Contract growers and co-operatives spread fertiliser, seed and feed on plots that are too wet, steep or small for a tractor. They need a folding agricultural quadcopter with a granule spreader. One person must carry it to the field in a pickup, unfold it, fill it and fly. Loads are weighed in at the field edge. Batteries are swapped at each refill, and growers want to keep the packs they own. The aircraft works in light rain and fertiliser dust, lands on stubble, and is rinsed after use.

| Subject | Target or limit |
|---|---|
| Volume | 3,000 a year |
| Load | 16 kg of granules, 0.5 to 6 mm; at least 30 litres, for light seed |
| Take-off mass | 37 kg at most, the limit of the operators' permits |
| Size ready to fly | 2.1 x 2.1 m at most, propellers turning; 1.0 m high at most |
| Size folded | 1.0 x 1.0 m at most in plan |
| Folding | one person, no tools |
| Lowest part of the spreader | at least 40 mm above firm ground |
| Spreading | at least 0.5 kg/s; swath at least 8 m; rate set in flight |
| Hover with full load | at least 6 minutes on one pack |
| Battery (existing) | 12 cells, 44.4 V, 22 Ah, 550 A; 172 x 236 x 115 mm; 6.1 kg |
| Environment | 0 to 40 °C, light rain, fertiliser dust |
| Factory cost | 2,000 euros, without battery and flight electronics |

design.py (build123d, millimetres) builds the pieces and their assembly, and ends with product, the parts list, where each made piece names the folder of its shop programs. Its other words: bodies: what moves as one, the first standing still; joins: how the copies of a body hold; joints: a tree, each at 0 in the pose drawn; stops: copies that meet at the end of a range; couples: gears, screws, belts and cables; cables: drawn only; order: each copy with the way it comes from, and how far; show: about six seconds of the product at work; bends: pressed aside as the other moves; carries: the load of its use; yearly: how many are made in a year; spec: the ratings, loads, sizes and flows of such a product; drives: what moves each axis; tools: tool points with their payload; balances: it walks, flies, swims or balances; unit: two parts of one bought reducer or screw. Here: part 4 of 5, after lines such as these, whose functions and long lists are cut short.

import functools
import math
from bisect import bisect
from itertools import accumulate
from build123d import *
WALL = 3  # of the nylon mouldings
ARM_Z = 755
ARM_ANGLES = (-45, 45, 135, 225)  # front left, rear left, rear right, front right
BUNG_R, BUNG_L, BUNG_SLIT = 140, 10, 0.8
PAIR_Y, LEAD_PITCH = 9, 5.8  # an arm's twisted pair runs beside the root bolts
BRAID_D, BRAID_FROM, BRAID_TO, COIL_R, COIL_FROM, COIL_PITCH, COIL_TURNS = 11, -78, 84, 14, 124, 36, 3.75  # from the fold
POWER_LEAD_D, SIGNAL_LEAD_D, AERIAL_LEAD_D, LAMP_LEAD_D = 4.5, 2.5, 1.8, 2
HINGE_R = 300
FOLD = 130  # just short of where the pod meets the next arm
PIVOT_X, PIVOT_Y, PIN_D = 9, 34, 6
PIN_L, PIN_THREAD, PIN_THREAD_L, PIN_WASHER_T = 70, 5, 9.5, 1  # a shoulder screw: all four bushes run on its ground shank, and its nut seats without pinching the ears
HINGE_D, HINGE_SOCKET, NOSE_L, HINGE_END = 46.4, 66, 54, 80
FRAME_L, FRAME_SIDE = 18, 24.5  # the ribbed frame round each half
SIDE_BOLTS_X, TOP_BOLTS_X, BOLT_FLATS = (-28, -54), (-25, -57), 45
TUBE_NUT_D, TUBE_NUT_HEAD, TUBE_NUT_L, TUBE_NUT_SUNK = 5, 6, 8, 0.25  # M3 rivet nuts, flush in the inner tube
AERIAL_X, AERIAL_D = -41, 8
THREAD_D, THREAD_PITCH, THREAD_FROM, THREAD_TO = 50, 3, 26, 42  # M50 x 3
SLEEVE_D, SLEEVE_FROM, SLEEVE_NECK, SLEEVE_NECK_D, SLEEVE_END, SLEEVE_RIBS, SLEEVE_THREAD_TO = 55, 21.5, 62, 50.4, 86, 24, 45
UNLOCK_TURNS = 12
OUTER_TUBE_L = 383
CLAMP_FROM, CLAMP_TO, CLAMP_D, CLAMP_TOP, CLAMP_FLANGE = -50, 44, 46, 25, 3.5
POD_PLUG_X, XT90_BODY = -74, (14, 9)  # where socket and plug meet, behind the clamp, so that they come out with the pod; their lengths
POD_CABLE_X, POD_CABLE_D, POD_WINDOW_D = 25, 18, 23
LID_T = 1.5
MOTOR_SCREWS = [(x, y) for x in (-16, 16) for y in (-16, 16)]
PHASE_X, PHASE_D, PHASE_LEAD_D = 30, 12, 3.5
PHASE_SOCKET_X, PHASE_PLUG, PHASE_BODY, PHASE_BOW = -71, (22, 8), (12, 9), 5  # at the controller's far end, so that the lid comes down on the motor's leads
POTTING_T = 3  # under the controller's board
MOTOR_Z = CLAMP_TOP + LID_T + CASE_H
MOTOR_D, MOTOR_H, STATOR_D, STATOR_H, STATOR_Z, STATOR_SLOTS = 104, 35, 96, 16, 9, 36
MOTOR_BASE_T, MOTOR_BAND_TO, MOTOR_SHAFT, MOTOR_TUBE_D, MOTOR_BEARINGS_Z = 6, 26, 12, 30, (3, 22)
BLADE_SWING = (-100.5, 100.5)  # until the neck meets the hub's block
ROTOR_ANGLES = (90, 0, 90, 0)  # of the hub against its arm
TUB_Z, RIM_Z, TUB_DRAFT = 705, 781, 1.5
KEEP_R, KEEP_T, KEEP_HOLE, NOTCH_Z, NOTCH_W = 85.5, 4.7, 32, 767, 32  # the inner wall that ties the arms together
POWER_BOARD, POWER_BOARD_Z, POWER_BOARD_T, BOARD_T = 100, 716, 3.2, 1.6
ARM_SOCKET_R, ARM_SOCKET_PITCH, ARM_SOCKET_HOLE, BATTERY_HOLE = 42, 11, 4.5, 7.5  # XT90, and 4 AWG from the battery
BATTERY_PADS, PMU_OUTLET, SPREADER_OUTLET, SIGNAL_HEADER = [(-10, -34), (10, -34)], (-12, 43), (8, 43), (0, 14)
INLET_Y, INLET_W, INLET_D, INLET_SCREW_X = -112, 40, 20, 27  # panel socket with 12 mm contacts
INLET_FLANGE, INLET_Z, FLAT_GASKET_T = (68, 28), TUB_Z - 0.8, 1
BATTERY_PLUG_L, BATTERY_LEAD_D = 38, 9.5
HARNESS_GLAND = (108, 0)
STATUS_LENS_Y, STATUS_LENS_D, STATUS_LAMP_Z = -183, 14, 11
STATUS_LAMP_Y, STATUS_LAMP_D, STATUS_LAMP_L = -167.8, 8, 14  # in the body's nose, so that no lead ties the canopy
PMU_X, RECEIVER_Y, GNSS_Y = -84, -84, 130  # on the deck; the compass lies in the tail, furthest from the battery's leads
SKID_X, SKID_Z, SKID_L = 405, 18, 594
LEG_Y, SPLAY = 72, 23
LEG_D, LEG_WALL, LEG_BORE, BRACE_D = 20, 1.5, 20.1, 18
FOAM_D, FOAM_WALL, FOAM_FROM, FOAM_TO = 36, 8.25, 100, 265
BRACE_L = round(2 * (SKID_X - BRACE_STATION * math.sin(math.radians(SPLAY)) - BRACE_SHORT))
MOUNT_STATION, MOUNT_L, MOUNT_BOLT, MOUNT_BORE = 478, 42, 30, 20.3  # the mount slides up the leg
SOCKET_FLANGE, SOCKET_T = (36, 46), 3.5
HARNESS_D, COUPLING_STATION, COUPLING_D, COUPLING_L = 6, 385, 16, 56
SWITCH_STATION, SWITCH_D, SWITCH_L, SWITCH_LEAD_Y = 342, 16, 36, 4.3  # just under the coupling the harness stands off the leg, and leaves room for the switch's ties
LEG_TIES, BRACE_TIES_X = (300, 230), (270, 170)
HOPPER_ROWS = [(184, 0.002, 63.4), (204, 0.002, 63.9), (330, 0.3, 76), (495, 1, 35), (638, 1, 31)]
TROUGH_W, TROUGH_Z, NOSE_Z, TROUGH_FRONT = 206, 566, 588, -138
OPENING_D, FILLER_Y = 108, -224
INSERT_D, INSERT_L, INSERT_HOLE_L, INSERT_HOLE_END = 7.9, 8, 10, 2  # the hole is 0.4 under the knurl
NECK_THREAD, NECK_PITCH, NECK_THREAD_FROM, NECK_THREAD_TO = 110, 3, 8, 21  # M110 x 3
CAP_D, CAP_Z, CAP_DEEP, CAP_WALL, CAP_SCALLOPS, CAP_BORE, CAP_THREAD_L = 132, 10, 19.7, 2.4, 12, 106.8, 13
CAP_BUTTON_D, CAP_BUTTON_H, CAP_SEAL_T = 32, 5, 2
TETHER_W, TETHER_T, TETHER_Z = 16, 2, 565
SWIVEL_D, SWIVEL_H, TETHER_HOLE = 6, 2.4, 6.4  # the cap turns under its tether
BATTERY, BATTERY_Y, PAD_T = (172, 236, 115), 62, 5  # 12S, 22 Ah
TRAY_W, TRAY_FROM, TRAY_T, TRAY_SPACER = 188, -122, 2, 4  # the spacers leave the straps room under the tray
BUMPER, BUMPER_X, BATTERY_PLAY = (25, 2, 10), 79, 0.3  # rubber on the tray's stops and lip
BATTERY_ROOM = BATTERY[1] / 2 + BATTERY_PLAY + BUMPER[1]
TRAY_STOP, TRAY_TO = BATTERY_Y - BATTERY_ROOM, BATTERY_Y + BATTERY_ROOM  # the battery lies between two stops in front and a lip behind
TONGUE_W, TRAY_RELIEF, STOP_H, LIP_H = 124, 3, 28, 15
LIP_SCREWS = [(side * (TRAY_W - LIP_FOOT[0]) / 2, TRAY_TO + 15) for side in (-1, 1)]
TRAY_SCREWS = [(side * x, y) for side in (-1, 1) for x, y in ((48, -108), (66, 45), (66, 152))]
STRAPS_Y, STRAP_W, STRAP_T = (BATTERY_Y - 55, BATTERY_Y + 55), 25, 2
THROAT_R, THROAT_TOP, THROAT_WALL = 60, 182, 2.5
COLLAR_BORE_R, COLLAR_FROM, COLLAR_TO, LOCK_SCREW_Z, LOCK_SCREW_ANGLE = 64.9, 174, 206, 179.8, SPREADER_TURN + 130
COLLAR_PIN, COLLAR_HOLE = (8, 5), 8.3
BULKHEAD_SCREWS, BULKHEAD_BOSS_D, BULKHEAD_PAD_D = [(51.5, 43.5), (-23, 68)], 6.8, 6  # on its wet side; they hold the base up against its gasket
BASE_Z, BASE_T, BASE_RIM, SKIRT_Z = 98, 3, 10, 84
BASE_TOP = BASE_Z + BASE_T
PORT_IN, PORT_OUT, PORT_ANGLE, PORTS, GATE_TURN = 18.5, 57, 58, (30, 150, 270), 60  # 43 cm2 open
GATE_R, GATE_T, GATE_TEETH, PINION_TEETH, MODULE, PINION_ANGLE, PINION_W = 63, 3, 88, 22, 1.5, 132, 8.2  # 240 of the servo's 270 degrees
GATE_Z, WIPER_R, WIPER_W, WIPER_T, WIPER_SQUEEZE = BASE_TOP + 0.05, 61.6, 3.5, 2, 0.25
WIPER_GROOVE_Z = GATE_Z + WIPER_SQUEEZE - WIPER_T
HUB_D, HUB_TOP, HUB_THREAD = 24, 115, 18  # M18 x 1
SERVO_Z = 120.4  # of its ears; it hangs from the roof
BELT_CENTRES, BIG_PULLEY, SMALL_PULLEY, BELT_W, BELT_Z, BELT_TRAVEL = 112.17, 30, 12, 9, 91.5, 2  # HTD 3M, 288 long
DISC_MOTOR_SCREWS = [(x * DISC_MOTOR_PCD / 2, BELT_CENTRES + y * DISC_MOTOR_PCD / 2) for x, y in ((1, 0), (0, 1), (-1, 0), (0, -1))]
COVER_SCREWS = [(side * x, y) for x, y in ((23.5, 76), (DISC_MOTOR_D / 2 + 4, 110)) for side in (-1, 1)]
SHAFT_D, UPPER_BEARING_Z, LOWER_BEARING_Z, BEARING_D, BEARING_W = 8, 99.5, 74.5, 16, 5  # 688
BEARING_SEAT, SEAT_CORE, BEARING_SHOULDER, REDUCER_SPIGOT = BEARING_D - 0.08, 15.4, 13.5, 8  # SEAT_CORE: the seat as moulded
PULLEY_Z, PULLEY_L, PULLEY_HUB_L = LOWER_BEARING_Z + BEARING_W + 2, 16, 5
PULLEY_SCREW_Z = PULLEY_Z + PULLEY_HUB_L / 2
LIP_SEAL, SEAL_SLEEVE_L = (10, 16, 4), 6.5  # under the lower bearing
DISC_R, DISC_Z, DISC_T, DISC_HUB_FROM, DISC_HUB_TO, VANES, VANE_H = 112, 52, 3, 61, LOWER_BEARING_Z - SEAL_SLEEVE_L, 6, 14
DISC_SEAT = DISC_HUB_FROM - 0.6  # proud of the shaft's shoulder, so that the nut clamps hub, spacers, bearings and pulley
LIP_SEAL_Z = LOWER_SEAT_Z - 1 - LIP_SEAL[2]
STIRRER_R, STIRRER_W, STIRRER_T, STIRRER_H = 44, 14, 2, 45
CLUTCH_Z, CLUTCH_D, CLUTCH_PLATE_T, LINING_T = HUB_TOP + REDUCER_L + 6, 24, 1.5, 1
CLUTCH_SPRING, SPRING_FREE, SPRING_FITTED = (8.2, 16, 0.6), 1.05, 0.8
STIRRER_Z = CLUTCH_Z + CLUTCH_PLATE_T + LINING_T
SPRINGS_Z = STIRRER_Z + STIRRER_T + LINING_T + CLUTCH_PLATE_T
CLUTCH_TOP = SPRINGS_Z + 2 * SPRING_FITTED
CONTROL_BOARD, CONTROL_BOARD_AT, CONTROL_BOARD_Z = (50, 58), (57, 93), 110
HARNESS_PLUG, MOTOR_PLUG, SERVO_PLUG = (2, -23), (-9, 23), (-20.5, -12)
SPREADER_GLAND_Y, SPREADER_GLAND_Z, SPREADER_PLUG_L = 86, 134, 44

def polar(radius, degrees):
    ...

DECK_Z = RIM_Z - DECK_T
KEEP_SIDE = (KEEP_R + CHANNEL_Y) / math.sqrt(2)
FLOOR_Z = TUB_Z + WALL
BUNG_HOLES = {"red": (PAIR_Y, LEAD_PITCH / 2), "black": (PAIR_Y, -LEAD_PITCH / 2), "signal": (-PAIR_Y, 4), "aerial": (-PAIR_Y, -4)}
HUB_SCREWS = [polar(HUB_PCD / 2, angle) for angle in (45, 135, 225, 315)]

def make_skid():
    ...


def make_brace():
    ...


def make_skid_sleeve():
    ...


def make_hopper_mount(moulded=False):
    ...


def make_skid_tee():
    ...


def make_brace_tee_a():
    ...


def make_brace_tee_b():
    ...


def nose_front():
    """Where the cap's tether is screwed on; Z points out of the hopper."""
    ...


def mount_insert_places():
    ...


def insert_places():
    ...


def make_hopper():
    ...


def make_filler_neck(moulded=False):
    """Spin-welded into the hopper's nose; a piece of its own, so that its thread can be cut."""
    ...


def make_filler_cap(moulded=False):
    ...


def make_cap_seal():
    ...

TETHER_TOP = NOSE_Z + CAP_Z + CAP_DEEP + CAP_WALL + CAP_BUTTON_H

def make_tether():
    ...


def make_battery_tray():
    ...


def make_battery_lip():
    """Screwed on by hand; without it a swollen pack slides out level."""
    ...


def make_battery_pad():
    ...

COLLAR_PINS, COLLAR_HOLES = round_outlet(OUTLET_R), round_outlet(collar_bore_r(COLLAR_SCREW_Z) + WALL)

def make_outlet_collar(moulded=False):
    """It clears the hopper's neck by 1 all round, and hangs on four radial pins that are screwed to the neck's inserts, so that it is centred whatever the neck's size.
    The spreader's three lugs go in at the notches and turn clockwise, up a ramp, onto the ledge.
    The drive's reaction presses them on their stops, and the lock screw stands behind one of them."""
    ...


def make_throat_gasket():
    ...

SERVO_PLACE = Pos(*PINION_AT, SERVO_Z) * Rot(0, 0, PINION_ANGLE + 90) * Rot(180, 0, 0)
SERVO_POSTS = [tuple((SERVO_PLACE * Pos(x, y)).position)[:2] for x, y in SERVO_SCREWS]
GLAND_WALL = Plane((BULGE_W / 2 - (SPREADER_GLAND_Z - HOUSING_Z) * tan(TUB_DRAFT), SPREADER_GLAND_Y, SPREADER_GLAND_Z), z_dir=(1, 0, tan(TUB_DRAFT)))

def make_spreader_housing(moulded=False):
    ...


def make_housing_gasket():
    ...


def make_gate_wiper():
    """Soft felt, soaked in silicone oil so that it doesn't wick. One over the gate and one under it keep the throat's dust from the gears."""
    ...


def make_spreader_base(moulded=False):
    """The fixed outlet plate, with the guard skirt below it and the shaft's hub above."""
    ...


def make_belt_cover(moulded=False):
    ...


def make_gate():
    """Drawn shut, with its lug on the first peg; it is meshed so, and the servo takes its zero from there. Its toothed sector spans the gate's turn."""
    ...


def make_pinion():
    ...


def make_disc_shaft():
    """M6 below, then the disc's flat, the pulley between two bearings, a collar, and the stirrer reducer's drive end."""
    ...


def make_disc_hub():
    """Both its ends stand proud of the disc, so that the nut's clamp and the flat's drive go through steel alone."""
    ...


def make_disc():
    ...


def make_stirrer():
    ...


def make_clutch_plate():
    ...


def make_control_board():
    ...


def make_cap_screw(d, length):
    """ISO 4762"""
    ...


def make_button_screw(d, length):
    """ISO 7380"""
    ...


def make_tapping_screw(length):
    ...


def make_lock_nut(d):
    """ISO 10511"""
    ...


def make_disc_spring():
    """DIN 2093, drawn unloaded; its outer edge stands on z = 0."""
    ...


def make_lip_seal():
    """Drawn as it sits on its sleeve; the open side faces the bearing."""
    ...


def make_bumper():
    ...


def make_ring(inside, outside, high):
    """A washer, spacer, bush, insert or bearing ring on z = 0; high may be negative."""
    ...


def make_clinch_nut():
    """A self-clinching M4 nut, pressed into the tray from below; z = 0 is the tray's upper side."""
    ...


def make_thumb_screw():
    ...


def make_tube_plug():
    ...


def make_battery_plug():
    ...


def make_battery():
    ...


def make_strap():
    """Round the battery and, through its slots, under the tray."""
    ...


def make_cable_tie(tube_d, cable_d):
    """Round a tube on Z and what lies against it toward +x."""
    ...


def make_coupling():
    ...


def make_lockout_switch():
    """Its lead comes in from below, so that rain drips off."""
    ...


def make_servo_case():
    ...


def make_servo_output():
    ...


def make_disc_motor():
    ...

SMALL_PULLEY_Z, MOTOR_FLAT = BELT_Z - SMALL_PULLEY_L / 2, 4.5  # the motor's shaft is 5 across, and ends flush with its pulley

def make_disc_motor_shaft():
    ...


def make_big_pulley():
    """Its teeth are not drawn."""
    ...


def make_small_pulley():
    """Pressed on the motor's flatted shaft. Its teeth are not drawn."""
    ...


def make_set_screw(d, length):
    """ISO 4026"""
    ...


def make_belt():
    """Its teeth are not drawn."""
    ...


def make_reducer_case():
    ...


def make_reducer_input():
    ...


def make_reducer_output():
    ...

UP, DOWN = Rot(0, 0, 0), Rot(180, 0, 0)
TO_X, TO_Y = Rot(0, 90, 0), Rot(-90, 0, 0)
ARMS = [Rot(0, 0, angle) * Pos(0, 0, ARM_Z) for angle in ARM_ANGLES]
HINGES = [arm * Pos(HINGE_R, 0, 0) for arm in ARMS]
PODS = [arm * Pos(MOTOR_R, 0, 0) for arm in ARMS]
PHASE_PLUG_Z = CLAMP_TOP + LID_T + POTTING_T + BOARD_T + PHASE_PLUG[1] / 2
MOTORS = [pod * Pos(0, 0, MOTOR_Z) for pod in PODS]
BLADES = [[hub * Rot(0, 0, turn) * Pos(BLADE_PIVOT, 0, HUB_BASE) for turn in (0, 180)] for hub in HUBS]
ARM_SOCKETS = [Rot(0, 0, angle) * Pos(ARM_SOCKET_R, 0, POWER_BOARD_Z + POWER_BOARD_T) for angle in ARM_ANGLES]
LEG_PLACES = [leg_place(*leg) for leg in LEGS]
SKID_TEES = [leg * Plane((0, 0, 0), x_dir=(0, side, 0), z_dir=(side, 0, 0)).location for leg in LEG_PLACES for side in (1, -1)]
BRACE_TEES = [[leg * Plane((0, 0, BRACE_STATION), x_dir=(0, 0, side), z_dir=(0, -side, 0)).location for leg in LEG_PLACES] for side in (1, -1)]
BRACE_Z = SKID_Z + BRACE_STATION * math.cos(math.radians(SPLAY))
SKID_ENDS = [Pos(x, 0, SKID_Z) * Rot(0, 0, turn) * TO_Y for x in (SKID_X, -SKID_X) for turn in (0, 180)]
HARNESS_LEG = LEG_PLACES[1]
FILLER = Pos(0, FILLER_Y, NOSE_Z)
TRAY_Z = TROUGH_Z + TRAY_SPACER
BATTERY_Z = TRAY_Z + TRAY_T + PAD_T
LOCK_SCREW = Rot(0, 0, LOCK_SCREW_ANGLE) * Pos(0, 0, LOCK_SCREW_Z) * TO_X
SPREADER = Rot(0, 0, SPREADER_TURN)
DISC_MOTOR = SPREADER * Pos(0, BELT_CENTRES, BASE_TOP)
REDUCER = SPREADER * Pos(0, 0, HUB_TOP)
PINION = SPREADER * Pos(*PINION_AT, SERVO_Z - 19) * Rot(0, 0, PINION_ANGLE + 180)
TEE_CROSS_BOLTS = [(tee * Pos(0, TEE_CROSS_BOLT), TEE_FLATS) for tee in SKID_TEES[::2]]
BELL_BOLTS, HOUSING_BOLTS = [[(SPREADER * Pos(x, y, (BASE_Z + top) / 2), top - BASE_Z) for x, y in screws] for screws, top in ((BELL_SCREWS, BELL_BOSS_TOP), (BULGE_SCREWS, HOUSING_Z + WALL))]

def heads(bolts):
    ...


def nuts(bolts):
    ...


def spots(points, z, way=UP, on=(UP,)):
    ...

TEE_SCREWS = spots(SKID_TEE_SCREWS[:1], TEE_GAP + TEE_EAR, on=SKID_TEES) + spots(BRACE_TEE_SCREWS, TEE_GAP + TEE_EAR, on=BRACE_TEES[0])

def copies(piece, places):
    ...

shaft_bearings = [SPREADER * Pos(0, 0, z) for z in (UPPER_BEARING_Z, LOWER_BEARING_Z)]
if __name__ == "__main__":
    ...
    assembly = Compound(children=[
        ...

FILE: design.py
        *copies(make_hopper_mount(), [leg * Pos(0, 0, MOUNT_STATION) for leg in LEG_PLACES]),  # Hopper mount
        *copies(make_button_screw(5, 10), [insert * Pos(0, 0, SOCKET_T) for insert in mount_insert_places()]),  # Mount screw
        *copies(make_brace(), [Pos(-BRACE_L / 2, y, BRACE_Z) * TO_X for y in (-LEG_Y, LEG_Y)]),  # Brace
        *copies(make_brace_tee_a(), BRACE_TEES[0]),  # Brace tee A
        *copies(make_brace_tee_b(), BRACE_TEES[1]),  # Brace tee B
        *copies(make_skid(), [Pos(x, -SKID_L / 2, SKID_Z) * TO_Y for x in (SKID_X, -SKID_X)]),  # Skid
        *copies(make_skid_tee(), SKID_TEES),  # Skid tee
        *copies(make_tapping_screw(9.5), TEE_SCREWS),  # Tee screw
        *copies(make_button_screw(3, 30), heads(TEE_CROSS_BOLTS)),  # Tee bolt
        *copies(make_lock_nut(3), nuts(TEE_CROSS_BOLTS)),  # Tee nut
        *copies(make_skid_sleeve(), [end * Pos(0, 0, FOAM_FROM) for end in SKID_ENDS]),  # Skid sleeve
        *copies(make_tube_plug(), [end * Pos(0, 0, SKID_L / 2) for end in SKID_ENDS]),  # Skid plug
        HARNESS_LEG * Pos((LEG_D + COUPLING_D) / 2, 0, COUPLING_STATION) * make_coupling(),  # Harness coupling-1
        HARNESS_LEG * Pos(0, 0, COUPLING_STATION) * make_cable_tie(LEG_D, COUPLING_D),  # Coupling tie-1
        HARNESS_LEG * Pos(0, (LEG_D + SWITCH_D) / 2, SWITCH_STATION) * make_lockout_switch(),  # Lockout switch-1
        *copies(make_cable_tie(LEG_D, SWITCH_D), [HARNESS_LEG * Pos(0, 0, SWITCH_STATION + z) * Rot(0, 0, 90) for z in (-8, 8)]),  # Switch tie
        *copies(make_cable_tie(LEG_D, HARNESS_D), [HARNESS_LEG * Pos(0, 0, station) for station in LEG_TIES]),  # Leg tie

        *copies(make_cable_tie(BRACE_D, HARNESS_D), [Pos(x, -LEG_Y, BRACE_Z) * TO_X for x in BRACE_TIES_X]),  # Brace tie

        Location() * make_hopper(),  # Hopper-1
        *copies(make_ring(5, INSERT_D, -INSERT_L), insert_places()),  # Hopper insert
        FILLER * make_filler_neck(),  # Filler neck-1
        FILLER * Pos(0, 0, CAP_Z) * make_filler_cap(),  # Filler cap-1
        FILLER * Pos(0, 0, CAP_Z + CAP_DEEP - CAP_SEAL_T) * make_cap_seal(),  # Cap seal-1
        Location() * make_tether(),  # Tether-1
        Pos(0, FILLER_Y, TETHER_TOP + SWIVEL_H) * make_ring(3.2, 9, 0.8),  # Tether washer-1
        Pos(0, FILLER_Y, TETHER_TOP + SWIVEL_H + 0.8) * make_tapping_screw(9.5),  # Button screw-1
        Pos(0, 0, TRAY_Z) * make_battery_tray(),  # Battery tray-1
        *copies(make_clinch_nut(), spots(LIP_SCREWS, TRAY_Z + TRAY_T)),  # Lip nut
        Pos(0, TRAY_TO, TRAY_Z + TRAY_T) * make_battery_lip(),  # Battery lip-1
        *copies(make_thumb_screw(), spots(LIP_SCREWS, TRAY_Z + 2 * TRAY_T)),  # Lip screw
        *copies(make_ring(5.3, 10, TRAY_SPACER), spots(TRAY_SCREWS, TROUGH_Z)),  # Tray spacer
        *copies(make_button_screw(5, 12), spots(TRAY_SCREWS, TRAY_Z + TRAY_T)),  # Tray screw
        nose_front().offset(TETHER_T).location * make_button_screw(5, 8),  # Tether screw-1
        Pos(0, BATTERY_Y, TRAY_Z + TRAY_T) * make_battery_pad(),  # Battery pad-1
        *copies(make_bumper(), [Pos(0, BATTERY_Y, TRAY_Z + LIP_H) * Rot(0, 0, turn) * Pos(x, BATTERY_ROOM, 0) for turn in (0, 180) for x in (-BUMPER_X, BUMPER_X)]),  # Bumper
        Pos(0, BATTERY_Y, BATTERY_Z) * make_battery(),  # Battery-1
        *copies(make_strap(), [Pos(0, y, TRAY_Z) for y in STRAPS_Y]),  # Battery strap
        Pos(0, INLET_Y, INLET_Z - 3) * make_battery_plug(),  # Battery plug-1
        Location() * make_outlet_collar(),  # Outlet collar-1
        *copies(make_ring(5.3, *COLLAR_PIN), COLLAR_PINS),  # Collar pin
        *copies(make_button_screw(5, 12), [pin * Pos(0, 0, COLLAR_PIN[1]) for pin in COLLAR_PINS]),  # Collar screw
        LOCK_SCREW * Pos(0, 0, COLLAR_BORE_R + 4.3) * make_ring(4, 5, -4),  # Lock insert-1
        LOCK_SCREW * Pos(0, 0, THROAT_R + 9.95) * make_thumb_screw(),  # Lock screw-1
        Pos(0, 0, HOPPER_ROWS[0][0] - 3) * make_throat_gasket(),  # Throat gasket-1

        SPREADER * make_spreader_housing(),  # Spreader housing-1
        SPREADER * Pos(0, 0, BASE_TOP) * make_housing_gasket(),  # Housing gasket-1
        SPREADER * make_spreader_base(),  # Spreader base-1
        *copies(make_button_screw(3, 12), heads(HOUSING_BOLTS)),  # Housing screw
        *copies(make_button_screw(3, 30), heads(BELL_BOLTS)),  # Bell screw
        *copies(make_lock_nut(3), nuts(BELL_BOLTS + HOUSING_BOLTS)),  # Housing nut
        *copies(make_tapping_screw(9.5), spots(BULKHEAD_SCREWS, BASE_Z, DOWN, [SPREADER])),  # Bulkhead screw
        SPREADER * Pos(0, 0, GATE_Z) * make_gate(),  # Gate-1
        *copies(make_gate_wiper(), [SPREADER * Pos(0, 0, z) for z in (GATE_Z + GATE_T, WIPER_GROOVE_Z)]),  # Gate wiper
        SPREADER * SERVO_PLACE * make_servo_case(),  # Servo case-1
        SPREADER * SERVO_PLACE * make_servo_output(),  # Servo output-1
        *copies(make_tapping_screw(9.5), spots(SERVO_POSTS, SERVO_Z - 2.5, DOWN, [SPREADER])),  # Servo screw
        PINION * make_pinion(),  # Pinion-1
        PINION * Pos(0, 0, 1.9) * DOWN * make_button_screw(3, 6),  # Pinion screw-1
        SPREADER * Pos(*CONTROL_BOARD_AT, CONTROL_BOARD_Z) * make_control_board(),  # Control board-1
        DISC_MOTOR * make_disc_motor(),  # Disc motor-1
        DISC_MOTOR * make_disc_motor_shaft(),  # Disc motor shaft-1
        *copies(make_button_screw(3, 8), spots(DISC_MOTOR_SCREWS, BASE_Z, DOWN, [SPREADER])),  # Disc motor screw
        SPREADER * Pos(0, BELT_CENTRES, SMALL_PULLEY_Z) * make_small_pulley(),  # Small pulley-1
        SPREADER * Pos(0, 0, PULLEY_Z) * make_big_pulley(),  # Big pulley-1
        SPREADER * Pos(8.5, 0, PULLEY_SCREW_Z) * TO_X * make_set_screw(3, 5),  # Big set screw-1
        SPREADER * Pos(0, 0, BELT_Z) * make_belt(),  # Belt-1
        SPREADER * make_belt_cover(),  # Belt cover-1
        *copies(make_tapping_screw(9.5), spots(COVER_SCREWS, BASE_Z - WALL, DOWN, [SPREADER])),  # Cover screw
        SPREADER * make_disc_shaft(),  # Disc shaft-1
        *copies(make_ring(SHAFT_D, 10.6, BEARING_W), shaft_bearings),  # Bearing inner ring
        *copies(make_ring(10.7, BEARING_D, BEARING_W), shaft_bearings),  # Bearing outer ring
        *copies(make_ring(SHAFT_D + 0.1, 10.4, 2), [SPREADER * Pos(0, 0, z - 2) for z in (UPPER_BEARING_Z, PULLEY_Z)]),  # Shaft spacer
        SPREADER * Pos(0, 0, DISC_HUB_TO) * make_ring(SHAFT_D + 0.1, LIP_SEAL[0], SEAL_SLEEVE_L),  # Seal sleeve-1
        SPREADER * Pos(0, 0, LIP_SEAL_Z) * make_lip_seal(),  # Shaft seal-1
        SPREADER * Pos(0, 0, UPPER_BEARING_Z + BEARING_W) * make_ring(13, 16, HUB_TOP - REDUCER_SPIGOT - UPPER_BEARING_Z - BEARING_W),  # Bearing spacer-1
        SPREADER * make_disc_hub(),  # Disc hub-1
        SPREADER * make_disc(),  # Disc-1
        SPREADER * Pos(0, 0, DISC_SEAT) * DOWN * make_ring(6.4, 12, 1.6),  # Disc washer-1
        SPREADER * Pos(0, 0, DISC_SEAT - 1.6) * DOWN * make_lock_nut(6),  # Disc nut-1
        REDUCER * make_reducer_case(),  # Reducer case-1
        REDUCER * make_reducer_input(),  # Reducer input-1
        REDUCER * make_reducer_output(),  # Reducer output-1
        SPREADER * Pos(0, 0, STIRRER_Z) * make_stirrer(),  # Stirrer-1
        *copies(make_clutch_plate(), [SPREADER * Pos(0, 0, z) for z in (CLUTCH_Z, SPRINGS_Z - CLUTCH_PLATE_T)]),  # Clutch plate
        *copies(make_ring(8.4, CLUTCH_D, LINING_T), [SPREADER * Pos(0, 0, z) for z in (STIRRER_Z - LINING_T, STIRRER_Z + STIRRER_T)]),  # Clutch lining
        *copies(make_disc_spring(), [SPREADER * Pos(0, 0, SPRINGS_Z + SPRING_FITTED) * side for side in (DOWN, UP)]),  # Clutch spring
        SPREADER * Pos(0, 0, CLUTCH_TOP) * make_ring(4.3, 12, 1),  # Stirrer washer-1
        SPREADER * Pos(0, 0, CLUTCH_TOP + 1) * make_cap_screw(4, 10),  # Stirrer screw-1
    ])


def point(place, x=0.0, y=0.0, z=0.0):
    return [round(v, 3) for v in (place * Pos(x, y, z)).position]


def way(place, x=0.0, y=0.0, z=0.0):
    return [round(v, 5) for v in ((place * Pos(x, y, z)).position - place.position).normalized()]


def names(piece, first, last=None):
    return [f"{piece}-{n}" for n in range(first, (last or first) + 1)]


def share(piece, k, each=1):
    """The copies of a piece that belong to arm or leg number k."""
    return names(piece, k * each + 1, (k + 1) * each)


def made(material, finish, **words):
    return {"material": material, "finish": finish, **words}


def bought(name, finish, grams, material="plastic and copper", **words):
    return {"bought": name, "finish": finish, "grams": grams, "material": material, **words}


def standard(name, finish="stainless steel"):
    return {"bought": name, "finish": finish}


def thread(male, d, pitch, start, end):
    return {"male": male, "d": d, "pitch": pitch, "from": list(start), "to": list(end)}


BLACK, NYLON = "#1b1c1f plastic", "PA6-GF30"
MOTOR = "brushless outrunner motor 9616, 110 KV, 44.4 V, 4000 W, 9 N m peak, two sealed 6801 bearings"
SERVO = "hobby servo standard 65 g, digital, waterproof, 270 deg, 5 V, 3.2 N m"
DISC_DRIVE = "flat brushless motor 60 x 42, stator 50 x 14, with built-in driver and speed output, 48 V, 125 W, 3000 rpm, 0.4 N m, 0.6 N m peak"
REDUCER_UNIT = "planetary reducer 28 mm, 19 to 1, sealed, M18 x 1 spigot"

pieces = {
    "Fuselage": made(NYLON, BLACK),
    "Deck": made("phenolic laminate", "#26272a plastic"),
    "Canopy": made("ASA", "#c4182e plastic"),
    "Canopy gasket": made("foam", "black rubber"),
    "Socket gasket": made("silicone", "black rubber"),
    "Power board": made("FR4", "black plastic"),
    "Inner tube": made("aluminium 6061-T6", "black anodised"),
    "Root seal": made("rubber EPDM", "black rubber"),
    "Arm bung": made("rubber EPDM", "black rubber"),
    "Inner hinge": made(NYLON, BLACK),
    "Outer hinge": made(NYLON, BLACK, threads=[thread(True, THREAD_D, THREAD_PITCH, (THREAD_FROM, 0, 0), (THREAD_TO, 0, 0))]),
    "Lock sleeve": made(NYLON, BLACK, threads=[thread(False, THREAD_D, THREAD_PITCH, (SLEEVE_FROM, 0, 0), (SLEEVE_THREAD_TO, 0, 0))]),
    "Pod clamp": made("aluminium 6063-T6", "aluminium"),
    "Controller lid": made("aluminium 5052-H32", "aluminium"),
    "Controller case": made("aluminium A380", "#d4d7db paint"),
    "Lamp lens": made("PC", "clear"),
    "Propeller hub": made("aluminium 6061-T6", "aluminium"),
    "Cap bar": made("aluminium 6061-T6", "aluminium"),
    "Blade bush": made("aluminium 6061-T6", "aluminium"),
    "CCW blade": made(NYLON, "#4a4e55 plastic"),
    "CW blade": made(NYLON, "#4a4e55 plastic"),
    "Leg socket": made(NYLON, BLACK),
    "Leg": made("aluminium 6061-T6", "black anodised"),
    "Hopper mount": made(NYLON, BLACK),
    "Brace": made("aluminium 6061-T6", "black anodised"),
    "Brace tee A": made(NYLON, BLACK),
    "Brace tee B": made(NYLON, BLACK),
    "Skid": made("aluminium 6061-T6", "black anodised"),
    "Skid tee": made(NYLON, BLACK),
    "Skid sleeve": made("foam", "#2a2b2e rubber"),
    "Hopper": made("HDPE", "#f1f2f5 plastic"),
    "Filler neck": made("HDPE", BLACK, threads=[thread(True, NECK_THREAD, NECK_PITCH, (0, 0, NECK_THREAD_FROM), (0, 0, NECK_THREAD_TO))]),
    "Filler cap": made("PP", BLACK, threads=[thread(False, NECK_THREAD, NECK_PITCH, (0, 0, 0), (0, 0, CAP_THREAD_L))]),
    "Cap seal": made("rubber EPDM", "black rubber"),
    "Tether": made("rubber EPDM", "black rubber"),
    "Battery tray": made("aluminium 5052-H32", "black anodised"),
    "Battery lip": made("aluminium 5052-H32", "black anodised"),
    "Battery pad": made("rubber EPDM", "black rubber"),
    "Outlet collar": made(NYLON, BLACK),
    "Throat gasket": made("foam", "black rubber"),
    "Spreader housing": made(NYLON, BLACK),
    "Housing gasket": made("silicone", "black rubber"),
    "Spreader base": made(NYLON, BLACK),
    "Gate": made("acetal (POM)", "white plastic"),
    "Gate wiper": made("felt", "grey fabric"),
    "Pinion": made(NYLON, BLACK),
    "Control board": made("FR4", "green plastic"),
    "Belt cover": made(NYLON, BLACK),
    "Disc shaft": made("stainless steel 303", "stainless steel"),
    "Disc hub": made("stainless steel 303", "stainless steel"),
    "Disc": made("PA6", BLACK),
    "Stirrer": made("stainless steel 304", "stainless steel"),
    "Clutch plate": made("stainless steel 304", "stainless steel"),
}
for name, piece in pieces.items():
    piece["folder"] = name.lower().replace(" ", "_")
# Every screw that goes into metal and has no lock nut, but for the thumb screws, is set with threadlocker, which is not drawn
pieces |= {
    "M4 insert": standard("INSERT M4x8", "brass"), "M3 insert": standard("INSERT M3x6", "brass"), "Lock insert": standard("INSERT M4x4", "brass"),
    **{name: standard("TAPPING 2.9x9.5") for name in ("Socket screw", "Button screw", "Servo screw", "Cover screw", "Bulkhead screw", "Tee screw", "Board screw")},
    **{name: standard("ISO4762 " + size) for name, size in (
        ("Deck screw", "M3x8"), ("Canopy screw", "M3x10"), ("Hinge bolt", "M3x10"), ("Clamp screw", "M3x12"), ("Pod screw", "M3x12"), ("Motor screw", "M4x8"),
        ("Leg socket screw", "M4x12"), ("Leg bolt", "M4x35"), ("Blade bolt", "M5x35"), ("Stirrer screw", "M4x10"))},
    **{name: standard("ISO7380 " + size) for name, size in (
        ("Root bolt", "M4x10"), ("Lid screw", "M3x8"), ("Index screw", "M3x5"), ("Hub screw", "M4x40"), ("Collar screw", "M5x12"), ("Mount screw", "M5x10"), ("Tether screw", "M5x8"), ("Tee bolt", "M3x30"),
        ("Tray screw", "M5x12"), ("Housing screw", "M3x12"), ("Bell screw", "M3x30"), ("Pinion screw", "M3x6"), ("Disc motor screw", "M3x8"))},
    **{name: standard("ISO10511 " + size) for name, size in (("Pin nut", "M5"), ("Leg nut", "M4"), ("Tee nut", "M3"), ("Housing nut", "M3"), ("Disc nut", "M6"))},
    "Big set screw": standard("ISO4026 M3x5"), "Disc washer": standard("ISO7089 M6"), "Pin washer": standard("ISO7089 M5"),
    "Sealing washer": standard("NYLON M3", "black plastic"),
    "Gland": standard("GLAND M12", "black plastic"), "Gland nut": standard("ISO4035 M12x1.5"),
    "Bearing inner ring": standard("BEARING 688"), "Bearing outer ring": standard("BEARING 688"),
    "Stirrer washer": bought("large washer M4, ISO 7093, A2", "stainless steel", 0.8, "stainless steel 304"),
    "Shaft spacer": bought("spacer ring 8 x 10.4 x 2, A2", "stainless steel", 0.5, "stainless steel 304"),
    "Bearing spacer": bought("spacer ring 13 x 16 x 2.5, A2", "stainless steel", 1.3, "stainless steel 304"),
    "Lid grommet": bought("rubber grommet for a 18 mm hole, push-fit, 18 x 14, 1.5 mm panel", "black rubber", 1, "rubber", flexible=True),
    "Phase grommet": bought("rubber grommet for a 12 mm hole, push-fit, 12 x 8, 2.5 mm panel", "black rubber", 0.8, "rubber", flexible=True),
    "Hinge pin": bought("shoulder screw 6 x 70, M5, A2", "stainless steel", 19, "stainless steel 304", threads=[thread(True, PIN_THREAD, 0.8, (0, 0, -PIN_L), (0, 0, -PIN_L - PIN_THREAD_L))]),
    "Pin spacer": bought("spacer sleeve 10 x 6.2 x 35, aluminium", "black anodised", 4.6, "aluminium 6061"),
    "Pivot bush": bought("wrapped bronze bush 6 x 8 x 8, ISO 3547", "brass", 1.5, "phosphor bronze"),
    "Fold washer": bought("rubber washer 6.4 x 18 x 1, EPDM", "black rubber", 0.3, "rubber EPDM"),
    "Hinge nut": bought("blind rivet nut M3, small countersunk head, sheet 0.5-2, A2", "stainless steel", 0.7, "stainless steel 304", threads=[thread(False, 3, 0.5, (0, 0, -3.5), (0, 0, -TUBE_NUT_L))]),
    "Hinge rivet": bought("blind rivet 3.2 x 8, countersunk, A2, grip 3 to 5", "stainless steel", 0.35, "stainless steel 304"),
    "Blanking plug": bought("blanking plug for an 8 mm hole", "black plastic", 0.3, "polyethylene"),
    "Tether washer": bought("large washer M3, ISO 7093, A2", "stainless steel", 0.3, "stainless steel 304"),
    "Blade washer": bought("nylon washer 16.3 x 30 x 0.5", "white plastic", 0.3, "PA6"),
    "Wave washer": bought("wave spring washer 17 x 24 x 0.25, for 17 mm shaft, 30 N, stainless", "stainless steel", 0.43, "stainless spring steel 301", flexible=True),
    "Blade shim": bought("shim ring 17 x 24 x 0.1, DIN 988, A2", "stainless steel", 0.18, "stainless steel 304"),
    "Bolt washer": bought("large washer M5, ISO 7093, A2", "stainless steel", 1.4, "stainless steel 304"),
    "Tray spacer": bought("spacer ring 5.3 x 10 x 4, aluminium", "black anodised", 0.6, "aluminium 6061"),
    "Seal sleeve": bought("spacer sleeve 8 x 10 x 6.5, ground, A2", "stainless steel", 1.4, "stainless steel 304"),
    "Shaft seal": bought("rotary shaft seal 10 x 16 x 4, NBR", "black rubber", 1, "rubber NBR"),
    "Bumper": bought("self-adhesive rubber strip 10 x 2, 25 long", "black rubber", 0.6, "rubber EPDM"),
    "Clutch lining": bought("friction washer 8.4 x 24 x 1", "#6b4a32 plastic", 0.6, "phenolic laminate"),
    "Clutch spring": bought("disc spring DIN 2093 B, 16 x 8.2 x 0.6, 410 N, stainless", "stainless steel", 0.7, "stainless spring steel 301", flexible=True),
    "Hopper insert": bought("heat-set insert M5 x 8, opposed knurls 8.3, for a 7.9 hole, A2", "stainless steel", 2, "stainless steel 304", threads=[thread(False, 5, 0.8, (0, 0, 0), (0, 0, -INSERT_L))]),
    "Collar pin": bought("spacer ring 5.3 x 8 x 5, A2", "stainless steel", 1.1, "stainless steel 304"),
    **{name: bought("knurled thumb screw M4 x 10, high, A2", "stainless steel", 8, "stainless steel 304", threads=[thread(True, 4, 0.7, (0, 0, 0), (0, 0, -10))]) for name in ("Lock screw", "Lip screw")},
    "Lip nut": bought("self-clinching nut M4, for sheet from 1.4, A2", "stainless steel", 1, "stainless steel 304", threads=[thread(False, 4, 0.7, (0, 0, -0.5), (0, 0, -TRAY_T - 3))]),
    "Skid plug": bought("tube end plug for tube dia. 20 x 1-2", "black plastic", 1.5, "polyethylene"),
    "Outer tube": bought(f"carbon fibre tube 40 x 37, {OUTER_TUBE_L} long, cut and drilled to order", "#1e2126 plastic", 108, "carbon fibre"),
    "Motor base": bought(MOTOR, "aluminium", 95, "aluminium 7075", threads=[thread(False, 4, 0.7, (x, y, 0), (x, y, MOTOR_BASE_T)) for x, y in MOTOR_SCREWS]),
    "Motor stator": bought(MOTOR, "copper", 430, "copper on silicon steel"),
    "Motor bearing": bought(MOTOR, "steel", 6, "bearing steel"),
    "Magnet ring": bought(MOTOR, "black paint", 150, "steel and neodymium magnets"),
    "Motor bell": bought(MOTOR, "aluminium", 115, "aluminium and steel", threads=[thread(False, 4, 0.7, (x, y, MOTOR_H), (x, y, MOTOR_H - 7.5)) for x, y in HUB_SCREWS]),
    "Motor circlip": bought(MOTOR, "steel", 0.5, "spring steel"),
    "Speed controller": bought("field-oriented speed controller, potted, 44.4 V, 80 A, 120 A peak", "#1f5c3a plastic", 95),
    "Green lamp": bought("LED navigation lamp, green, 12 V 2 W", "#4dff8c plastic", 8),
    "Red lamp": bought("LED navigation lamp, red, 12 V 2 W", "#ff4a44 plastic", 8),
    "Status lamp": bought("LED panel lamp for an 8 mm hole, 5 V 0.2 W", "white plastic", 2),
    "Status lens": bought("light guide 14 x 16, frosted", "white plastic", 2.7, "PC"),
    "Aerial": bought("rubber whip aerial 2.4 GHz", "black rubber", 9, "rubber"),
    "Flight controller": bought("agricultural flight controller with inertial sensors and barometer, 5 V 3 W", "#3b3f46 paint", 87),
    "Power module": bought("power module, 11 to 65 V in, 5 V 3 A out, with voltage sensing", "black plastic", 41),
    "Radio receiver": bought("radio receiver 2.4 GHz, 5 V 1 W", "black plastic", 25),
    "Satellite receiver": bought("GNSS receiver with compass, 5 V 0.5 W", "white plastic", 38),
    "Arm socket": bought("XT90 board socket, 90 A, 120 A peak", "#f2b500 plastic", 7),
    "Arm plug": bought("XT90 plug, 90 A, 120 A peak", "#f2b500 plastic", 8),
    "Arm fuse": bought("solder-in power fuse, slow, 125 A, 60 V, breaks 2000 A", "white plastic", 4),
    "Pod socket": bought("XT90 cable socket with two signal contacts, 90 A, 120 A peak", "#f2b500 plastic", 8),
    "Pod plug": bought("XT90 cable plug with two signal contacts, 90 A, 120 A peak", "#f2b500 plastic", 8),
    "Phase socket": bought("keyed board socket, angled, 3 poles, 60 A, 120 A peak", "#f2b500 plastic", 5),
    "Phase plug": bought("keyed cable plug, 3 poles, 60 A, 120 A peak", "#f2b500 plastic", 5),
    "Battery socket": bought("panel socket with 12 mm contacts, 250 A, 450 A peak", "black plastic", 55),
    "Battery plug": bought("anti-spark plug with 12 mm contacts, 250 A, 450 A peak", "black plastic", 60),
    "Battery": bought("lithium polymer battery 12S 44.4 V 22 Ah 25C, with protection board and thermistor", "#dfe6ea plastic", 6100, "lithium polymer cells"),
    "Battery strap": bought("hook-and-loop strap with buckle, 25 x 800", "black fabric", 18, "fabric", flexible=True),
    "Harness coupling": bought("in-line connector, 7 poles, IP67, 10 A", "black plastic", 22),
    "Lockout switch": bought("in-line toggle switch, latching, IP67", "#c4182e plastic", 17),
    "Spreader socket": bought("keyed panel socket M12, 5 poles, IP67, 10 A", "black plastic", 9, threads=[thread(True, 12, 1.5, (0, 0, 0), (0, 0, -9)), thread(True, 12, 1, (0, 0, 2.5), (0, 0, 12))]),
    "Spreader plug": bought("keyed cable plug M12, 5 poles, IP67, 10 A", "black plastic", 16, threads=[thread(False, 12, 1, (0, 0, 3.5), (0, 0, 12))]),
    **{name: bought("cable tie 4.8 x 200", "black plastic", 1, "PA6", flexible=True) for name in ("Coupling tie", "Leg tie", "Brace tie", "Switch tie")},
    "Servo case": bought(SERVO, "black plastic", 64),
    "Servo output": bought(SERVO, "brass", 1.2, "brass", threads=[thread(False, 3, 0.5, (0, 0, 15.4), (0, 0, 10.2))]),
    "Disc motor": bought(DISC_DRIVE, "black anodised", 400, "aluminium, steel and copper", threads=[thread(False, 3, 0.5, (x, y - BELT_CENTRES, 0), (x, y - BELT_CENTRES, 6)) for x, y in DISC_MOTOR_SCREWS]),
    "Disc motor shaft": bought(DISC_DRIVE, "steel", 7.5, "steel C45"),
    "Small pulley": bought("timing pulley HTD 3M, 12 teeth, 9 mm belt, flanged, without hub, D bore 5", "aluminium", 2.8, "aluminium 6061"),
    "Big pulley": bought("timing pulley HTD 3M, 30 teeth, 11 wide, without flanges, short hub, bore 8", "aluminium", 19, "aluminium 6061", threads=[thread(False, 3, 0.5, (4, 0, PULLEY_HUB_L / 2), (9, 0, PULLEY_HUB_L / 2))]),
    "Belt": bought("timing belt HTD 3M, 9 wide, endless, 288 long, 96 teeth", "black rubber", 6, "rubber", flexible=True),
    "Reducer case": bought(REDUCER_UNIT, "stainless steel", 80, "stainless steel", threads=[thread(True, HUB_THREAD, 1, (0, 0, 0), (0, 0, -REDUCER_SPIGOT))]),
    "Reducer input": bought(REDUCER_UNIT, "steel", 12, "steel"),
    "Reducer output": bought(REDUCER_UNIT, "stainless steel", 22, "stainless steel", threads=[thread(False, 4, 0.7, (0, 0, CLUTCH_TOP - HUB_TOP), (0, 0, CLUTCH_TOP - HUB_TOP - 11))]),
}

Z_UP, Z_DOWN = [0, 0, 1], [0, 0, -1]
SPIN = (1, -1, 1, -1)
LAMPS = ["Green lamp-1", "Red lamp-1", "Red lamp-2", "Green lamp-2"]
BLADE_NAMES = [share("CW blade" if k % 2 else "CCW blade", k // 2, 2) for k in range(4)]
UNLOCKED = 360 * UNLOCK_TURNS
# Folded, the hubs stand across their arms and both blades point at the hinge
STOWED = {name: value for k in range(4) for name, value in ((f"rotor {k + 1}", 90 - ROTOR_ANGLES[k]), (f"blade {k + 1}a", 90), (f"blade {k + 1}b", -90))}

bodies, joints, stops = {"frame": []}, [], []
joins = [[name, "Fuselage-1", "press"] for name in names("M4 insert", 1, 24) + names("M3 insert", 1, 8)]
for k, n in enumerate(range(1, 5)):
    bodies[f"arm {n}"] = [LAMPS[k], *share("Pivot bush", k, 4)[:2]] + [name for piece, each in (
        ("Outer hinge", 1), ("Outer tube", 1), ("Hinge rivet", 4), ("Index screw", 2), ("Pod clamp", 1), ("Clamp screw", 3), ("Controller lid", 1), ("Lid screw", 2), ("Controller case", 1), ("Pod screw", 4), ("Speed controller", 1),
        ("Pod socket", 1), ("Pod plug", 1), ("Phase socket", 1), ("Phase plug", 1), ("Lid grommet", 1), ("Phase grommet", 1), ("Lamp lens", 1), ("Motor base", 1), ("Motor stator", 1), ("Motor bearing", 2), ("Motor screw", 4)) for name in share(piece, k, each)]
    bodies[f"sleeve {n}"] = [f"Lock sleeve-{n}"]
    bodies[f"rotor {n}"] = [name for piece, each in (
        ("Motor bell", 1), ("Motor circlip", 1), ("Magnet ring", 1), ("Propeller hub", 1), ("Cap bar", 1), ("Hub screw", 4), ("Blade bolt", 2), ("Bolt washer", 2), ("Blade bush", 2), ("Blade washer", 4), ("Blade shim", 4), ("Wave washer", 2)) for name in share(piece, k, each)]
    joints += [
        {"name": f"fold {n}", "type": "hinge", "on": "frame", "moves": f"arm {n}", "at": point(HINGES[k], PIVOT_X, PIVOT_Y), "axis": Z_UP, "range": [0, FOLD],
         "after": {f"lock {n}": UNLOCKED, **{name: STOWED[name] for name in (f"rotor {n}", f"blade {n}a", f"blade {n}b", f"rotor {n % 4 + 1}")}},
         "holds_by": [f"Lock sleeve-{n}", f"Inner hinge-{n}"]},  # spread; at other angles the two rubber washers on the pin hold it
        # The sleeve leaves its thread after seven turns, and then slides on the tube
        {"name": f"lock {n}", "type": "screw", "on": f"arm {n}", "moves": f"sleeve {n}", "at": point(HINGES[k]), "axis": way(HINGES[k], 1), "pitch": THREAD_PITCH, "range": [0, UNLOCKED],
         "holds_by": [f"Lock sleeve-{n}", f"Inner hinge-{n}"]},  # its self-locking thread wedges it on the cone
        {"name": f"rotor {n}", "type": "hinge", "on": f"arm {n}", "moves": f"rotor {n}", "at": point(MOTORS[k]), "axis": Z_UP}]
    stops += [{"joint": f"fold {n}", "at": FOLD, "between": [f"Outer hinge-{n}", f"Inner hinge-{n}"]}, {"joint": f"fold {n}", "at": 0, "between": [f"Outer tube-{n}", f"Inner hinge-{n}"]}]
    for j, letter in enumerate("ab"):
        bodies[f"blade {n}{letter}"] = [BLADE_NAMES[k][j]]
        joints.append({"name": f"blade {n}{letter}", "type": "hinge", "on": f"rotor {n}", "moves": f"blade {n}{letter}", "at": point(BLADES[k][j]), "axis": Z_UP, "range": sorted(SPIN[k] * angle for angle in BLADE_SWING),
                       "holds_by": [f"Blade washer-{4 * k + 2 * j + 2}", BLADE_NAMES[k][j]]})
    joins += [[f"Outer tube-{n}", f"Outer hinge-{n}", "glue"],
              *[[rivet, f"Outer tube-{n}", "crimp"] for rivet in share("Hinge rivet", k, 4)],  # set wet, with sealant
              *[[nut, f"Inner tube-{n}", "crimp"] for nut in share("Hinge nut", k, 8)], [f"Blanking plug-{n}", f"Inner hinge-{n}", "press"],
              *[[bush, f"{half} hinge-{n}", "press"] for bush, half in zip(share("Pivot bush", k, 4), ("Outer", "Outer", "Inner", "Inner"))],
              *[[bush, f"Propeller hub-{n}", "press"] for bush in share("Blade bush", k, 2)],
              [f"Speed controller-{n}", f"Controller lid-{n}", "glue"],  # heat-conducting
              [f"Pod clamp-{n}", f"Outer tube-{n}", "clamp"],
              [f"Lamp lens-{n}", f"Pod clamp-{n}", "glue"], [LAMPS[k], f"Lamp lens-{n}", "glue"], [f"Root seal-{n}", f"Inner tube-{n}", "press"], [f"Arm bung-{n}", f"Inner tube-{n}", "press"],
              [f"Arm socket-{n}", "Power board-1", "solder"], [f"Arm fuse-{n}", "Power board-1", "solder"], [f"Arm plug-{n}", f"Arm socket-{n}", "press"],  # plugs, the battery's too, hold by their sprung contacts
              [f"Pod plug-{n}", f"Pod socket-{n}", "press"], [f"Phase socket-{n}", f"Speed controller-{n}", "solder"], [f"Phase plug-{n}", f"Phase socket-{n}", "press"],
              [f"Skid sleeve-{n}", f"Skid-{k // 2 + 1}", "press"], [f"Skid plug-{n}", f"Skid-{k // 2 + 1}", "press"],
              *[[tee, f"Skid-{k // 2 + 1}", "clamp"] for tee in share("Skid tee", k, 2)],
              *[[f"Brace tee {half}-{n}", tube, "clamp"] for half in "AB" for tube in (f"Leg-{n}", f"Brace-{(1, 2, 2, 1)[k]}")]]
joins += [[name, "Deck-1", "glue"] for name in ("Flight controller-1", "Power module-1", "Radio receiver-1", "Satellite receiver-1")]  # on foam tape, which is not drawn
joins += [[name, "Hopper-1", "press"] for name in names("Hopper insert", 1, 19)]
joins += [[strap, "Battery-1", "tie"] for strap in names("Battery strap", 1, 2)]
joins += [[tie, "Leg-2", "tie"] for tie in ("Coupling tie-1", "Leg tie-1", "Leg tie-2", "Switch tie-1", "Switch tie-2")] + [[tie, "Brace-1", "tie"] for tie in names("Brace tie", 1, 2)]
joins += [["Coupling tie-1", "Harness coupling-1", "tie"], *[[tie, "Lockout switch-1", "tie"] for tie in names("Switch tie", 1, 2)], ["Status lamp-1", "Fuselage-1", "glue"], ["Status lens-1", "Canopy-1", "glue"], ["Aerial-1", "Inner hinge-2", "press"], ["Battery plug-1", "Battery socket-1", "press"],
          *[[pad, "Battery tray-1", "glue"] for pad in ["Battery pad-1", *names("Bumper", 3, 4)]], *[[pad, "Battery lip-1", "glue"] for pad in names("Bumper", 1, 2)],
          *[[nut, "Battery tray-1", "press"] for nut in names("Lip nut", 1, 2)], ["Throat gasket-1", "Spreader housing-1", "glue"], ["Filler neck-1", "Hopper-1", "weld"], ["Cap seal-1", "Filler cap-1", "snap"], ["Lock insert-1", "Outlet collar-1", "press"],
          ["Gate wiper-1", "Spreader housing-1", "glue"], ["Gate wiper-2", "Spreader base-1", "glue"], ["Bearing outer ring-1", "Spreader base-1", "press"], ["Disc-1", "Disc hub-1", "overmould"],
          ["Shaft seal-1", "Belt cover-1", "press"], ["Small pulley-1", "Disc motor shaft-1", "press"]]

bodies |= {"gate": ["Gate-1"], "servo": ["Servo output-1", "Pinion-1", "Pinion screw-1"], "disc motor": ["Disc motor shaft-1", "Small pulley-1"],
           "disc": ["Disc shaft-1", "Disc hub-1", "Disc-1", "Disc washer-1", "Disc nut-1", "Big pulley-1", "Big set screw-1", "Reducer input-1", *names("Bearing inner ring", 1, 2), *names("Shaft spacer", 1, 2), "Seal sleeve-1"],
           "stirrer": ["Reducer output-1", "Stirrer washer-1", "Stirrer screw-1", *[name for piece in ("Clutch plate", "Clutch lining", "Clutch spring") for name in names(piece, 1, 2)]],
           "tines": ["Stirrer-1"]}
joints += [{"name": name, "type": "hinge", "on": "frame", "moves": name, "at": at, "axis": Z_UP, **words} for name, at, words in (
    ("gate", [0, 0, BASE_TOP], {"range": [0, GATE_TURN]}), ("servo", point(PINION), {}), ("disc", [0, 0, UPPER_BEARING_Z], {}), ("disc motor", point(DISC_MOTOR), {}), ("stirrer", point(REDUCER), {}))]
joints.append({"name": "clutch", "type": "hinge", "on": "stirrer", "moves": "tines", "at": [0, 0, STIRRER_Z], "axis": Z_UP, "holds_by": ["Clutch lining-2", "Stirrer-1"]})
stops += [{"joint": "gate", "at": angle, "between": ["Gate-1", "Spreader base-1"]} for angle in (0, GATE_TURN)]


def lead(d, colour, *through):
    """A cable through (body, place, point, direction), both as the place sees them."""
    return {"d": d, "finish": colour + " rubber", "through": [[body, point(place, *at), way(place, *heading)] for body, place, at, heading in through]}

def arm_leads(k):
    arm, hinge, pod, body = ARMS[k], HINGES[k], PODS[k], f"arm {k + 1}"
    board, socket, plug_end = CLAMP_TOP + LID_T + POTTING_T, POD_PLUG_X - XT90_BODY[0], POD_PLUG_X + XT90_BODY[1]
    out, up, keep = (1, 0, 0), (0, 0, 1), KEEP_R - 6
    through_bung = lambda hole: [("frame", arm, (x, *BUNG_HOLES[hole]), out) for x in (BUNG_R, BUNG_R + BUNG_L)]
    # A braided sleeve carries the leads across the fold, on the arm's axis. The bung holds them; the sleeve slides in the outer tube,
    # where they lie in a coil with 200 mm of slack for the 77 mm that the fold takes, or the 110 that bring the pod's plug out of the tube
    across = lambda y, z: [("frame", hinge, (BRAID_FROM, y, z), out), ("frame", hinge, (-FRAME_L, y, z), out), (body, hinge, (THREAD_TO, y, z), out), (body, hinge, (BRAID_TO, y, z), out)]
    coil = lambda y, z: [(body, hinge, (COIL_FROM + COIL_PITCH * q / 4, at.Y, at.Z), (COIL_PITCH / math.tau, -at.Z, at.Y))
                         for q in range(round(4 * COIL_TURNS) + 1) for at in [Vector(0, y - COIL_R, z).rotate(Axis.X, 90 * q)]]

    def twist(side, start, end, quarters, first, drift=0.0):
        """One lead of the pair between two places along the arm; twisted, its field doesn't reach the compass."""
        step = (end - start) / quarters
        return [("frame", arm, (start + step * q, PAIR_Y + drift * q / quarters + at.Y, at.Z), (2 * step / math.pi, -at.Z, at.Y))
                for q in range(1, quarters) for at in [Vector(0, side * LEAD_PITCH / 2, 0).rotate(Axis.X, 90 * (first + q))]]

    leads = [lead(BRAID_D, "black", *across(0, 0))]
    for colour, side in (("red", 1), ("black", -1)):
        in_braid = (1.3, side * POWER_LEAD_D / 2)
        leads.append(lead(POWER_LEAD_D, colour, ("frame", ARM_SOCKETS[k], (0, side * ARM_SOCKET_PITCH / 2, 23), up), ("frame", arm, (keep, PAIR_Y + side * LEAD_PITCH / 2, 2), out),
                          *twist(side, keep, BUNG_R, 5, 0), *through_bung(colour), *twist(side, BUNG_R + BUNG_L, HINGE_R + BRAID_FROM, 4, 1, in_braid[0] - PAIR_Y),
                          *across(*in_braid), *coil(*in_braid), (body, pod, (socket, side * ARM_SOCKET_PITCH / 2, 0), out)))
        leads.append(lead(POWER_LEAD_D, colour, (body, pod, (plug_end, side * ARM_SOCKET_PITCH / 2, 0), out), (body, pod, (POD_CABLE_X - 17, side * 4, 7), out),
                          (body, pod, (POD_CABLE_X, side * 4, CLAMP_TOP), up), (body, pod, (POD_CABLE_X, side * 4, board), up)))
    sx, sy = [math.copysign(1, v) for v in polar(1, ARM_ANGLES[k])]
    leads.append(lead(SIGNAL_LEAD_D, "white", ("frame", UP, (sx * 22, sy * 25.7, RIM_Z + 8.5), (0, sy, 0)), ("frame", UP, (sx * 22, sy * 42, DECK_Z - 4), (0, 0, -1)),
                      ("frame", arm, (keep, *BUNG_HOLES["signal"]), out), *through_bung("signal"), *across(-2.4, 0), *coil(-2.4, 0), (body, pod, (socket, 0, 0), out)))
    leads.append(lead(SIGNAL_LEAD_D, "white", (body, pod, (plug_end, 0, 0), out), (body, pod, (0, 0, 8), out), (body, pod, (POD_CABLE_X - 5, 0, CLAMP_TOP - 4), up), (body, pod, (POD_CABLE_X - 5, 0, board), up)))
    start, low, bend = PHASE_SOCKET_X + sum(PHASE_BODY), board + BOARD_T + PHASE_LEAD_D / 2 + 0.1, 3.2 * PHASE_LEAD_D
    for row, (x, y) in zip((0, 1, -1), (polar(2.1, angle) for angle in (0, 120, 240))):  # the motor's leads lie in a wave on the controller's board
        beside = row * (PHASE_LEAD_D + 0.5)
        leads.append(lead(PHASE_LEAD_D, "black", (body, pod, (start, row * 6, PHASE_PLUG_Z), out), (body, pod, (start + 21, beside + PHASE_BOW, low + 1), out), (body, pod, (start + 48, beside - PHASE_BOW, low), out),
                          (body, pod, (PHASE_X + x - bend, beside, low), out), (body, pod, (PHASE_X + x, y, low + bend), up), (body, pod, (PHASE_X + x, y, MOTOR_Z + STATOR_Z - 1), up)))
    leads.append(lead(LAMP_LEAD_D, "grey", (body, pod, (POD_CABLE_X + 5, 0, board), (0, 0, -1)), (body, pod, (POD_CABLE_X + 5, 0, 14), (0, 0, -1)), (body, pod, (CLAMP_TO - 2, 0, 3), out)))
    if k == 1:
        leads.append(lead(AERIAL_LEAD_D, "grey", ("frame", UP, (15, RECEIVER_Y + 15.2, RIM_Z + 6.5), (0, 1, 0)), ("frame", UP, (15, -46, DECK_Z - 4), (0, 0, -1)), ("frame", UP, (16, -10, ARM_Z + 2), (0.4, 1, 0)),
                          ("frame", arm, (keep, *BUNG_HOLES["aerial"]), out), *through_bung("aerial"), ("frame", hinge, (-HINGE_SOCKET, -6, -7), out), ("frame", hinge, (AERIAL_X - 10, -3, -8), out), ("frame", hinge, (AERIAL_X, 0, 5 - BOLT_FLATS / 2), (0, 0, -1))))
    return leads


def fixed(d, colour, *through, on=UP):
    return lead(d, colour, *[("frame", on, at, heading) for at, heading in through])


def plug(at):
    return CONTROL_BOARD_AT[0] + at[0], CONTROL_BOARD_AT[1] + at[1], CONTROL_BOARD_Z + BOARD_T


BOARD_TOP, OVER_NOTCH = POWER_BOARD_Z + POWER_BOARD_T, (NOTCH_Z + DECK_Z) / 2
BESIDE_LEG, UNDER_BRACE = (LEG_D + HARNESS_D) / 2, BRACE_Z - (BRACE_D + HARNESS_D) / 2
SWITCH_END = SWITCH_STATION - SWITCH_L / 2
# Rails. 44.4 V (50.4 V full), 120 A in loaded hover, 230 A at the motors' rated torque and 420 A at their peak: battery (550 A) with its protection board, 4 AWG,
#   anti-spark plug (the only isolator) and panel socket (250 A, 450 A peak), power board.
#   From the power board: four XT90 and twisted 12 AWG pairs through the arms, and a second XT90 at each pod, to the speed controllers (30 A each in hover, 104 A for moments), whose three phases are plugged to the motors,
#   and whose 12 V outputs feed the lamps; each of these four has a 125 A fuse on the board, which holds at its controller's peak. Behind a 3 A fuse, a pair to the power module;
#   behind a 10 A fuse, the harness down a leg, and from its coupling five cores to the spreader's plug and control board, on 10 A contacts throughout. Both are 58 V blade fuses that break 1000 A.
#   On the control board, a 7.5 A fuse feeds the disc motor's own driver (5.3 A at peak torque) and a 2 A fuse the converter, so that the gate still shuts when the first has blown.
# 5 V, 3 A, from the power module: flight controller, and through it the satellite receiver, the radio receiver with its aerial, and the status lamp.
# 5 V, 3 A, from the control board's converter: gate servo and microcontroller.
# Signals: one lead from the flight controller to each speed controller; disc and gate pulses through the power board's header and the harness.
#   The lockout switch comes back the same way, on two more cores; the flight controller reads it only while disarmed, and an open circuit as locked.
# The disc motor reports its speed to the microcontroller, which closes the gate as far as it must to keep the set speed: rated torque throws 0.6 kg/s at 1200 rpm,
#   and the open gate's 1 kg/s at 750 rpm.
# There are no brakes, encoders or stop button: the motors stop on disarming or loss of link.
# Thin leads with several cores are drawn as one cable, and the small plugs at their ends are left out
cables = [cable for k in range(4) for cable in arm_leads(k)]
for colour, (x, y) in zip(("red", "black"), BATTERY_PADS):
    beside = math.copysign(BATTERY_LEAD_D / 2 + 0.25, x)  # the two are laced together over the notch
    cables += [fixed(BATTERY_LEAD_D, colour, ((beside, BATTERY_Y - BATTERY[1] / 2, BATTERY_Z + 40), (0, -1, 0)), ((x, INLET_Y, INLET_Z - 3 - BATTERY_PLUG_L), Z_UP)),
               fixed(BATTERY_LEAD_D, colour, ((x, INLET_Y, INLET_Z + 14), Z_UP), ((x, INLET_Y, OVER_NOTCH + KEEP_SIDE + INLET_Y), Z_UP), ((beside, -KEEP_SIDE, OVER_NOTCH), (0, 1, 0)),
                     ((x, y, OVER_NOTCH - KEEP_SIDE - y), Z_DOWN), ((x, y, BOARD_TOP), Z_DOWN))]
cables += [
    fixed(3.5, "red", ((*PMU_OUTLET, BOARD_TOP), Z_UP), ((*PMU_OUTLET, DECK_Z - 6), Z_UP), ((-40, 38, RIM_Z + 9), (-1, -0.7, 0)), ((PMU_X + 16.2, 16, RIM_Z + 7), (-1, 0, 0))),
    fixed(3, "black", ((PMU_X + 16.2, 0, RIM_Z + 7), (1, 0, 0)), ((-36, 0, RIM_Z + 7), (1, 0, 0))),
    fixed(3, "black", ((0, RECEIVER_Y + 15.2, RIM_Z + 6.5), (0, 1, 0)), ((0, -25.7, RIM_Z + 8.5), (0, 1, 0))),
    fixed(3, "black", ((0, GNSS_Y - 25, RIM_Z + 5), (0, -1, 0)), ((0, 25.7, RIM_Z + 8.5), (0, -1, 0))),
    fixed(2.5, "white", ((5, 25.7, RIM_Z + 8.5), (0, 1, 0)), ((3, 40, DECK_Z - 4), Z_DOWN), ((*SIGNAL_HEADER, BOARD_TOP), Z_DOWN)),
    fixed(LAMP_LEAD_D, "grey", ((-18, -25.7, RIM_Z + 8.5), (0, -1, 0)), ((-18, -40, DECK_Z + 1), Z_DOWN), ((-17, -56, NOTCH_Z + 3), (0, -1, 0)), ((-16, -KEEP_SIDE, OVER_NOTCH), (0, -1, 0)),
          ((0, STATUS_LAMP_Y + STATUS_LAMP_L, ARM_Z + STATUS_LAMP_Z), (0, -1, 0))),
    lead(HARNESS_D, "black", ("frame", UP, (*SPREADER_OUTLET, BOARD_TOP), Z_UP), ("frame", UP, (34, 10, 764), (1, -0.7, 0.6)), ("frame", UP, (KEEP_SIDE, 0, OVER_NOTCH), (1, 0, 0)), ("frame", UP, (*HARNESS_GLAND, FLOOR_Z + 8), Z_DOWN),
         ("frame", UP, (*HARNESS_GLAND, TUB_Z - 24), Z_DOWN), ("frame", UP, (140, 34, 658), (1, 0.8, 0)), ("frame", HARNESS_LEG, (BESIDE_LEG + 6, 0, 650), Z_DOWN),
         ("frame", HARNESS_LEG, (BESIDE_LEG + 5, 0, MOUNT_STATION), Z_DOWN), ("frame", HARNESS_LEG, ((LEG_D + COUPLING_D) / 2, 0, COUPLING_STATION + COUPLING_L / 2), Z_DOWN)),
    lead(HARNESS_D, "black", ("frame", HARNESS_LEG, ((LEG_D + COUPLING_D) / 2, 0, COUPLING_STATION - COUPLING_L / 2), Z_DOWN), *[("frame", HARNESS_LEG, (BESIDE_LEG, 0, station), Z_DOWN) for station in LEG_TIES],
         ("frame", UP, (345, 10, UNDER_BRACE - 4), (-0.1, -1, -0.3)), *[("frame", UP, (x, -LEG_Y, UNDER_BRACE), (-1, 0, 0)) for x in BRACE_TIES_X], ("frame", UP, (132, -10, 128), (0, 1, -0.2)),
         ("frame", SPREADER, (159, 60, 131), (0, 1, 0.1)), ("frame", SPREADER * GLAND_WALL.location, (0, 0, SPREADER_PLUG_L), Z_DOWN)),
    lead(4.5, "black", ("frame", SPREADER * GLAND_WALL.location, (0, 0, -9), Z_DOWN), ("frame", SPREADER, plug(HARNESS_PLUG), Z_DOWN)),
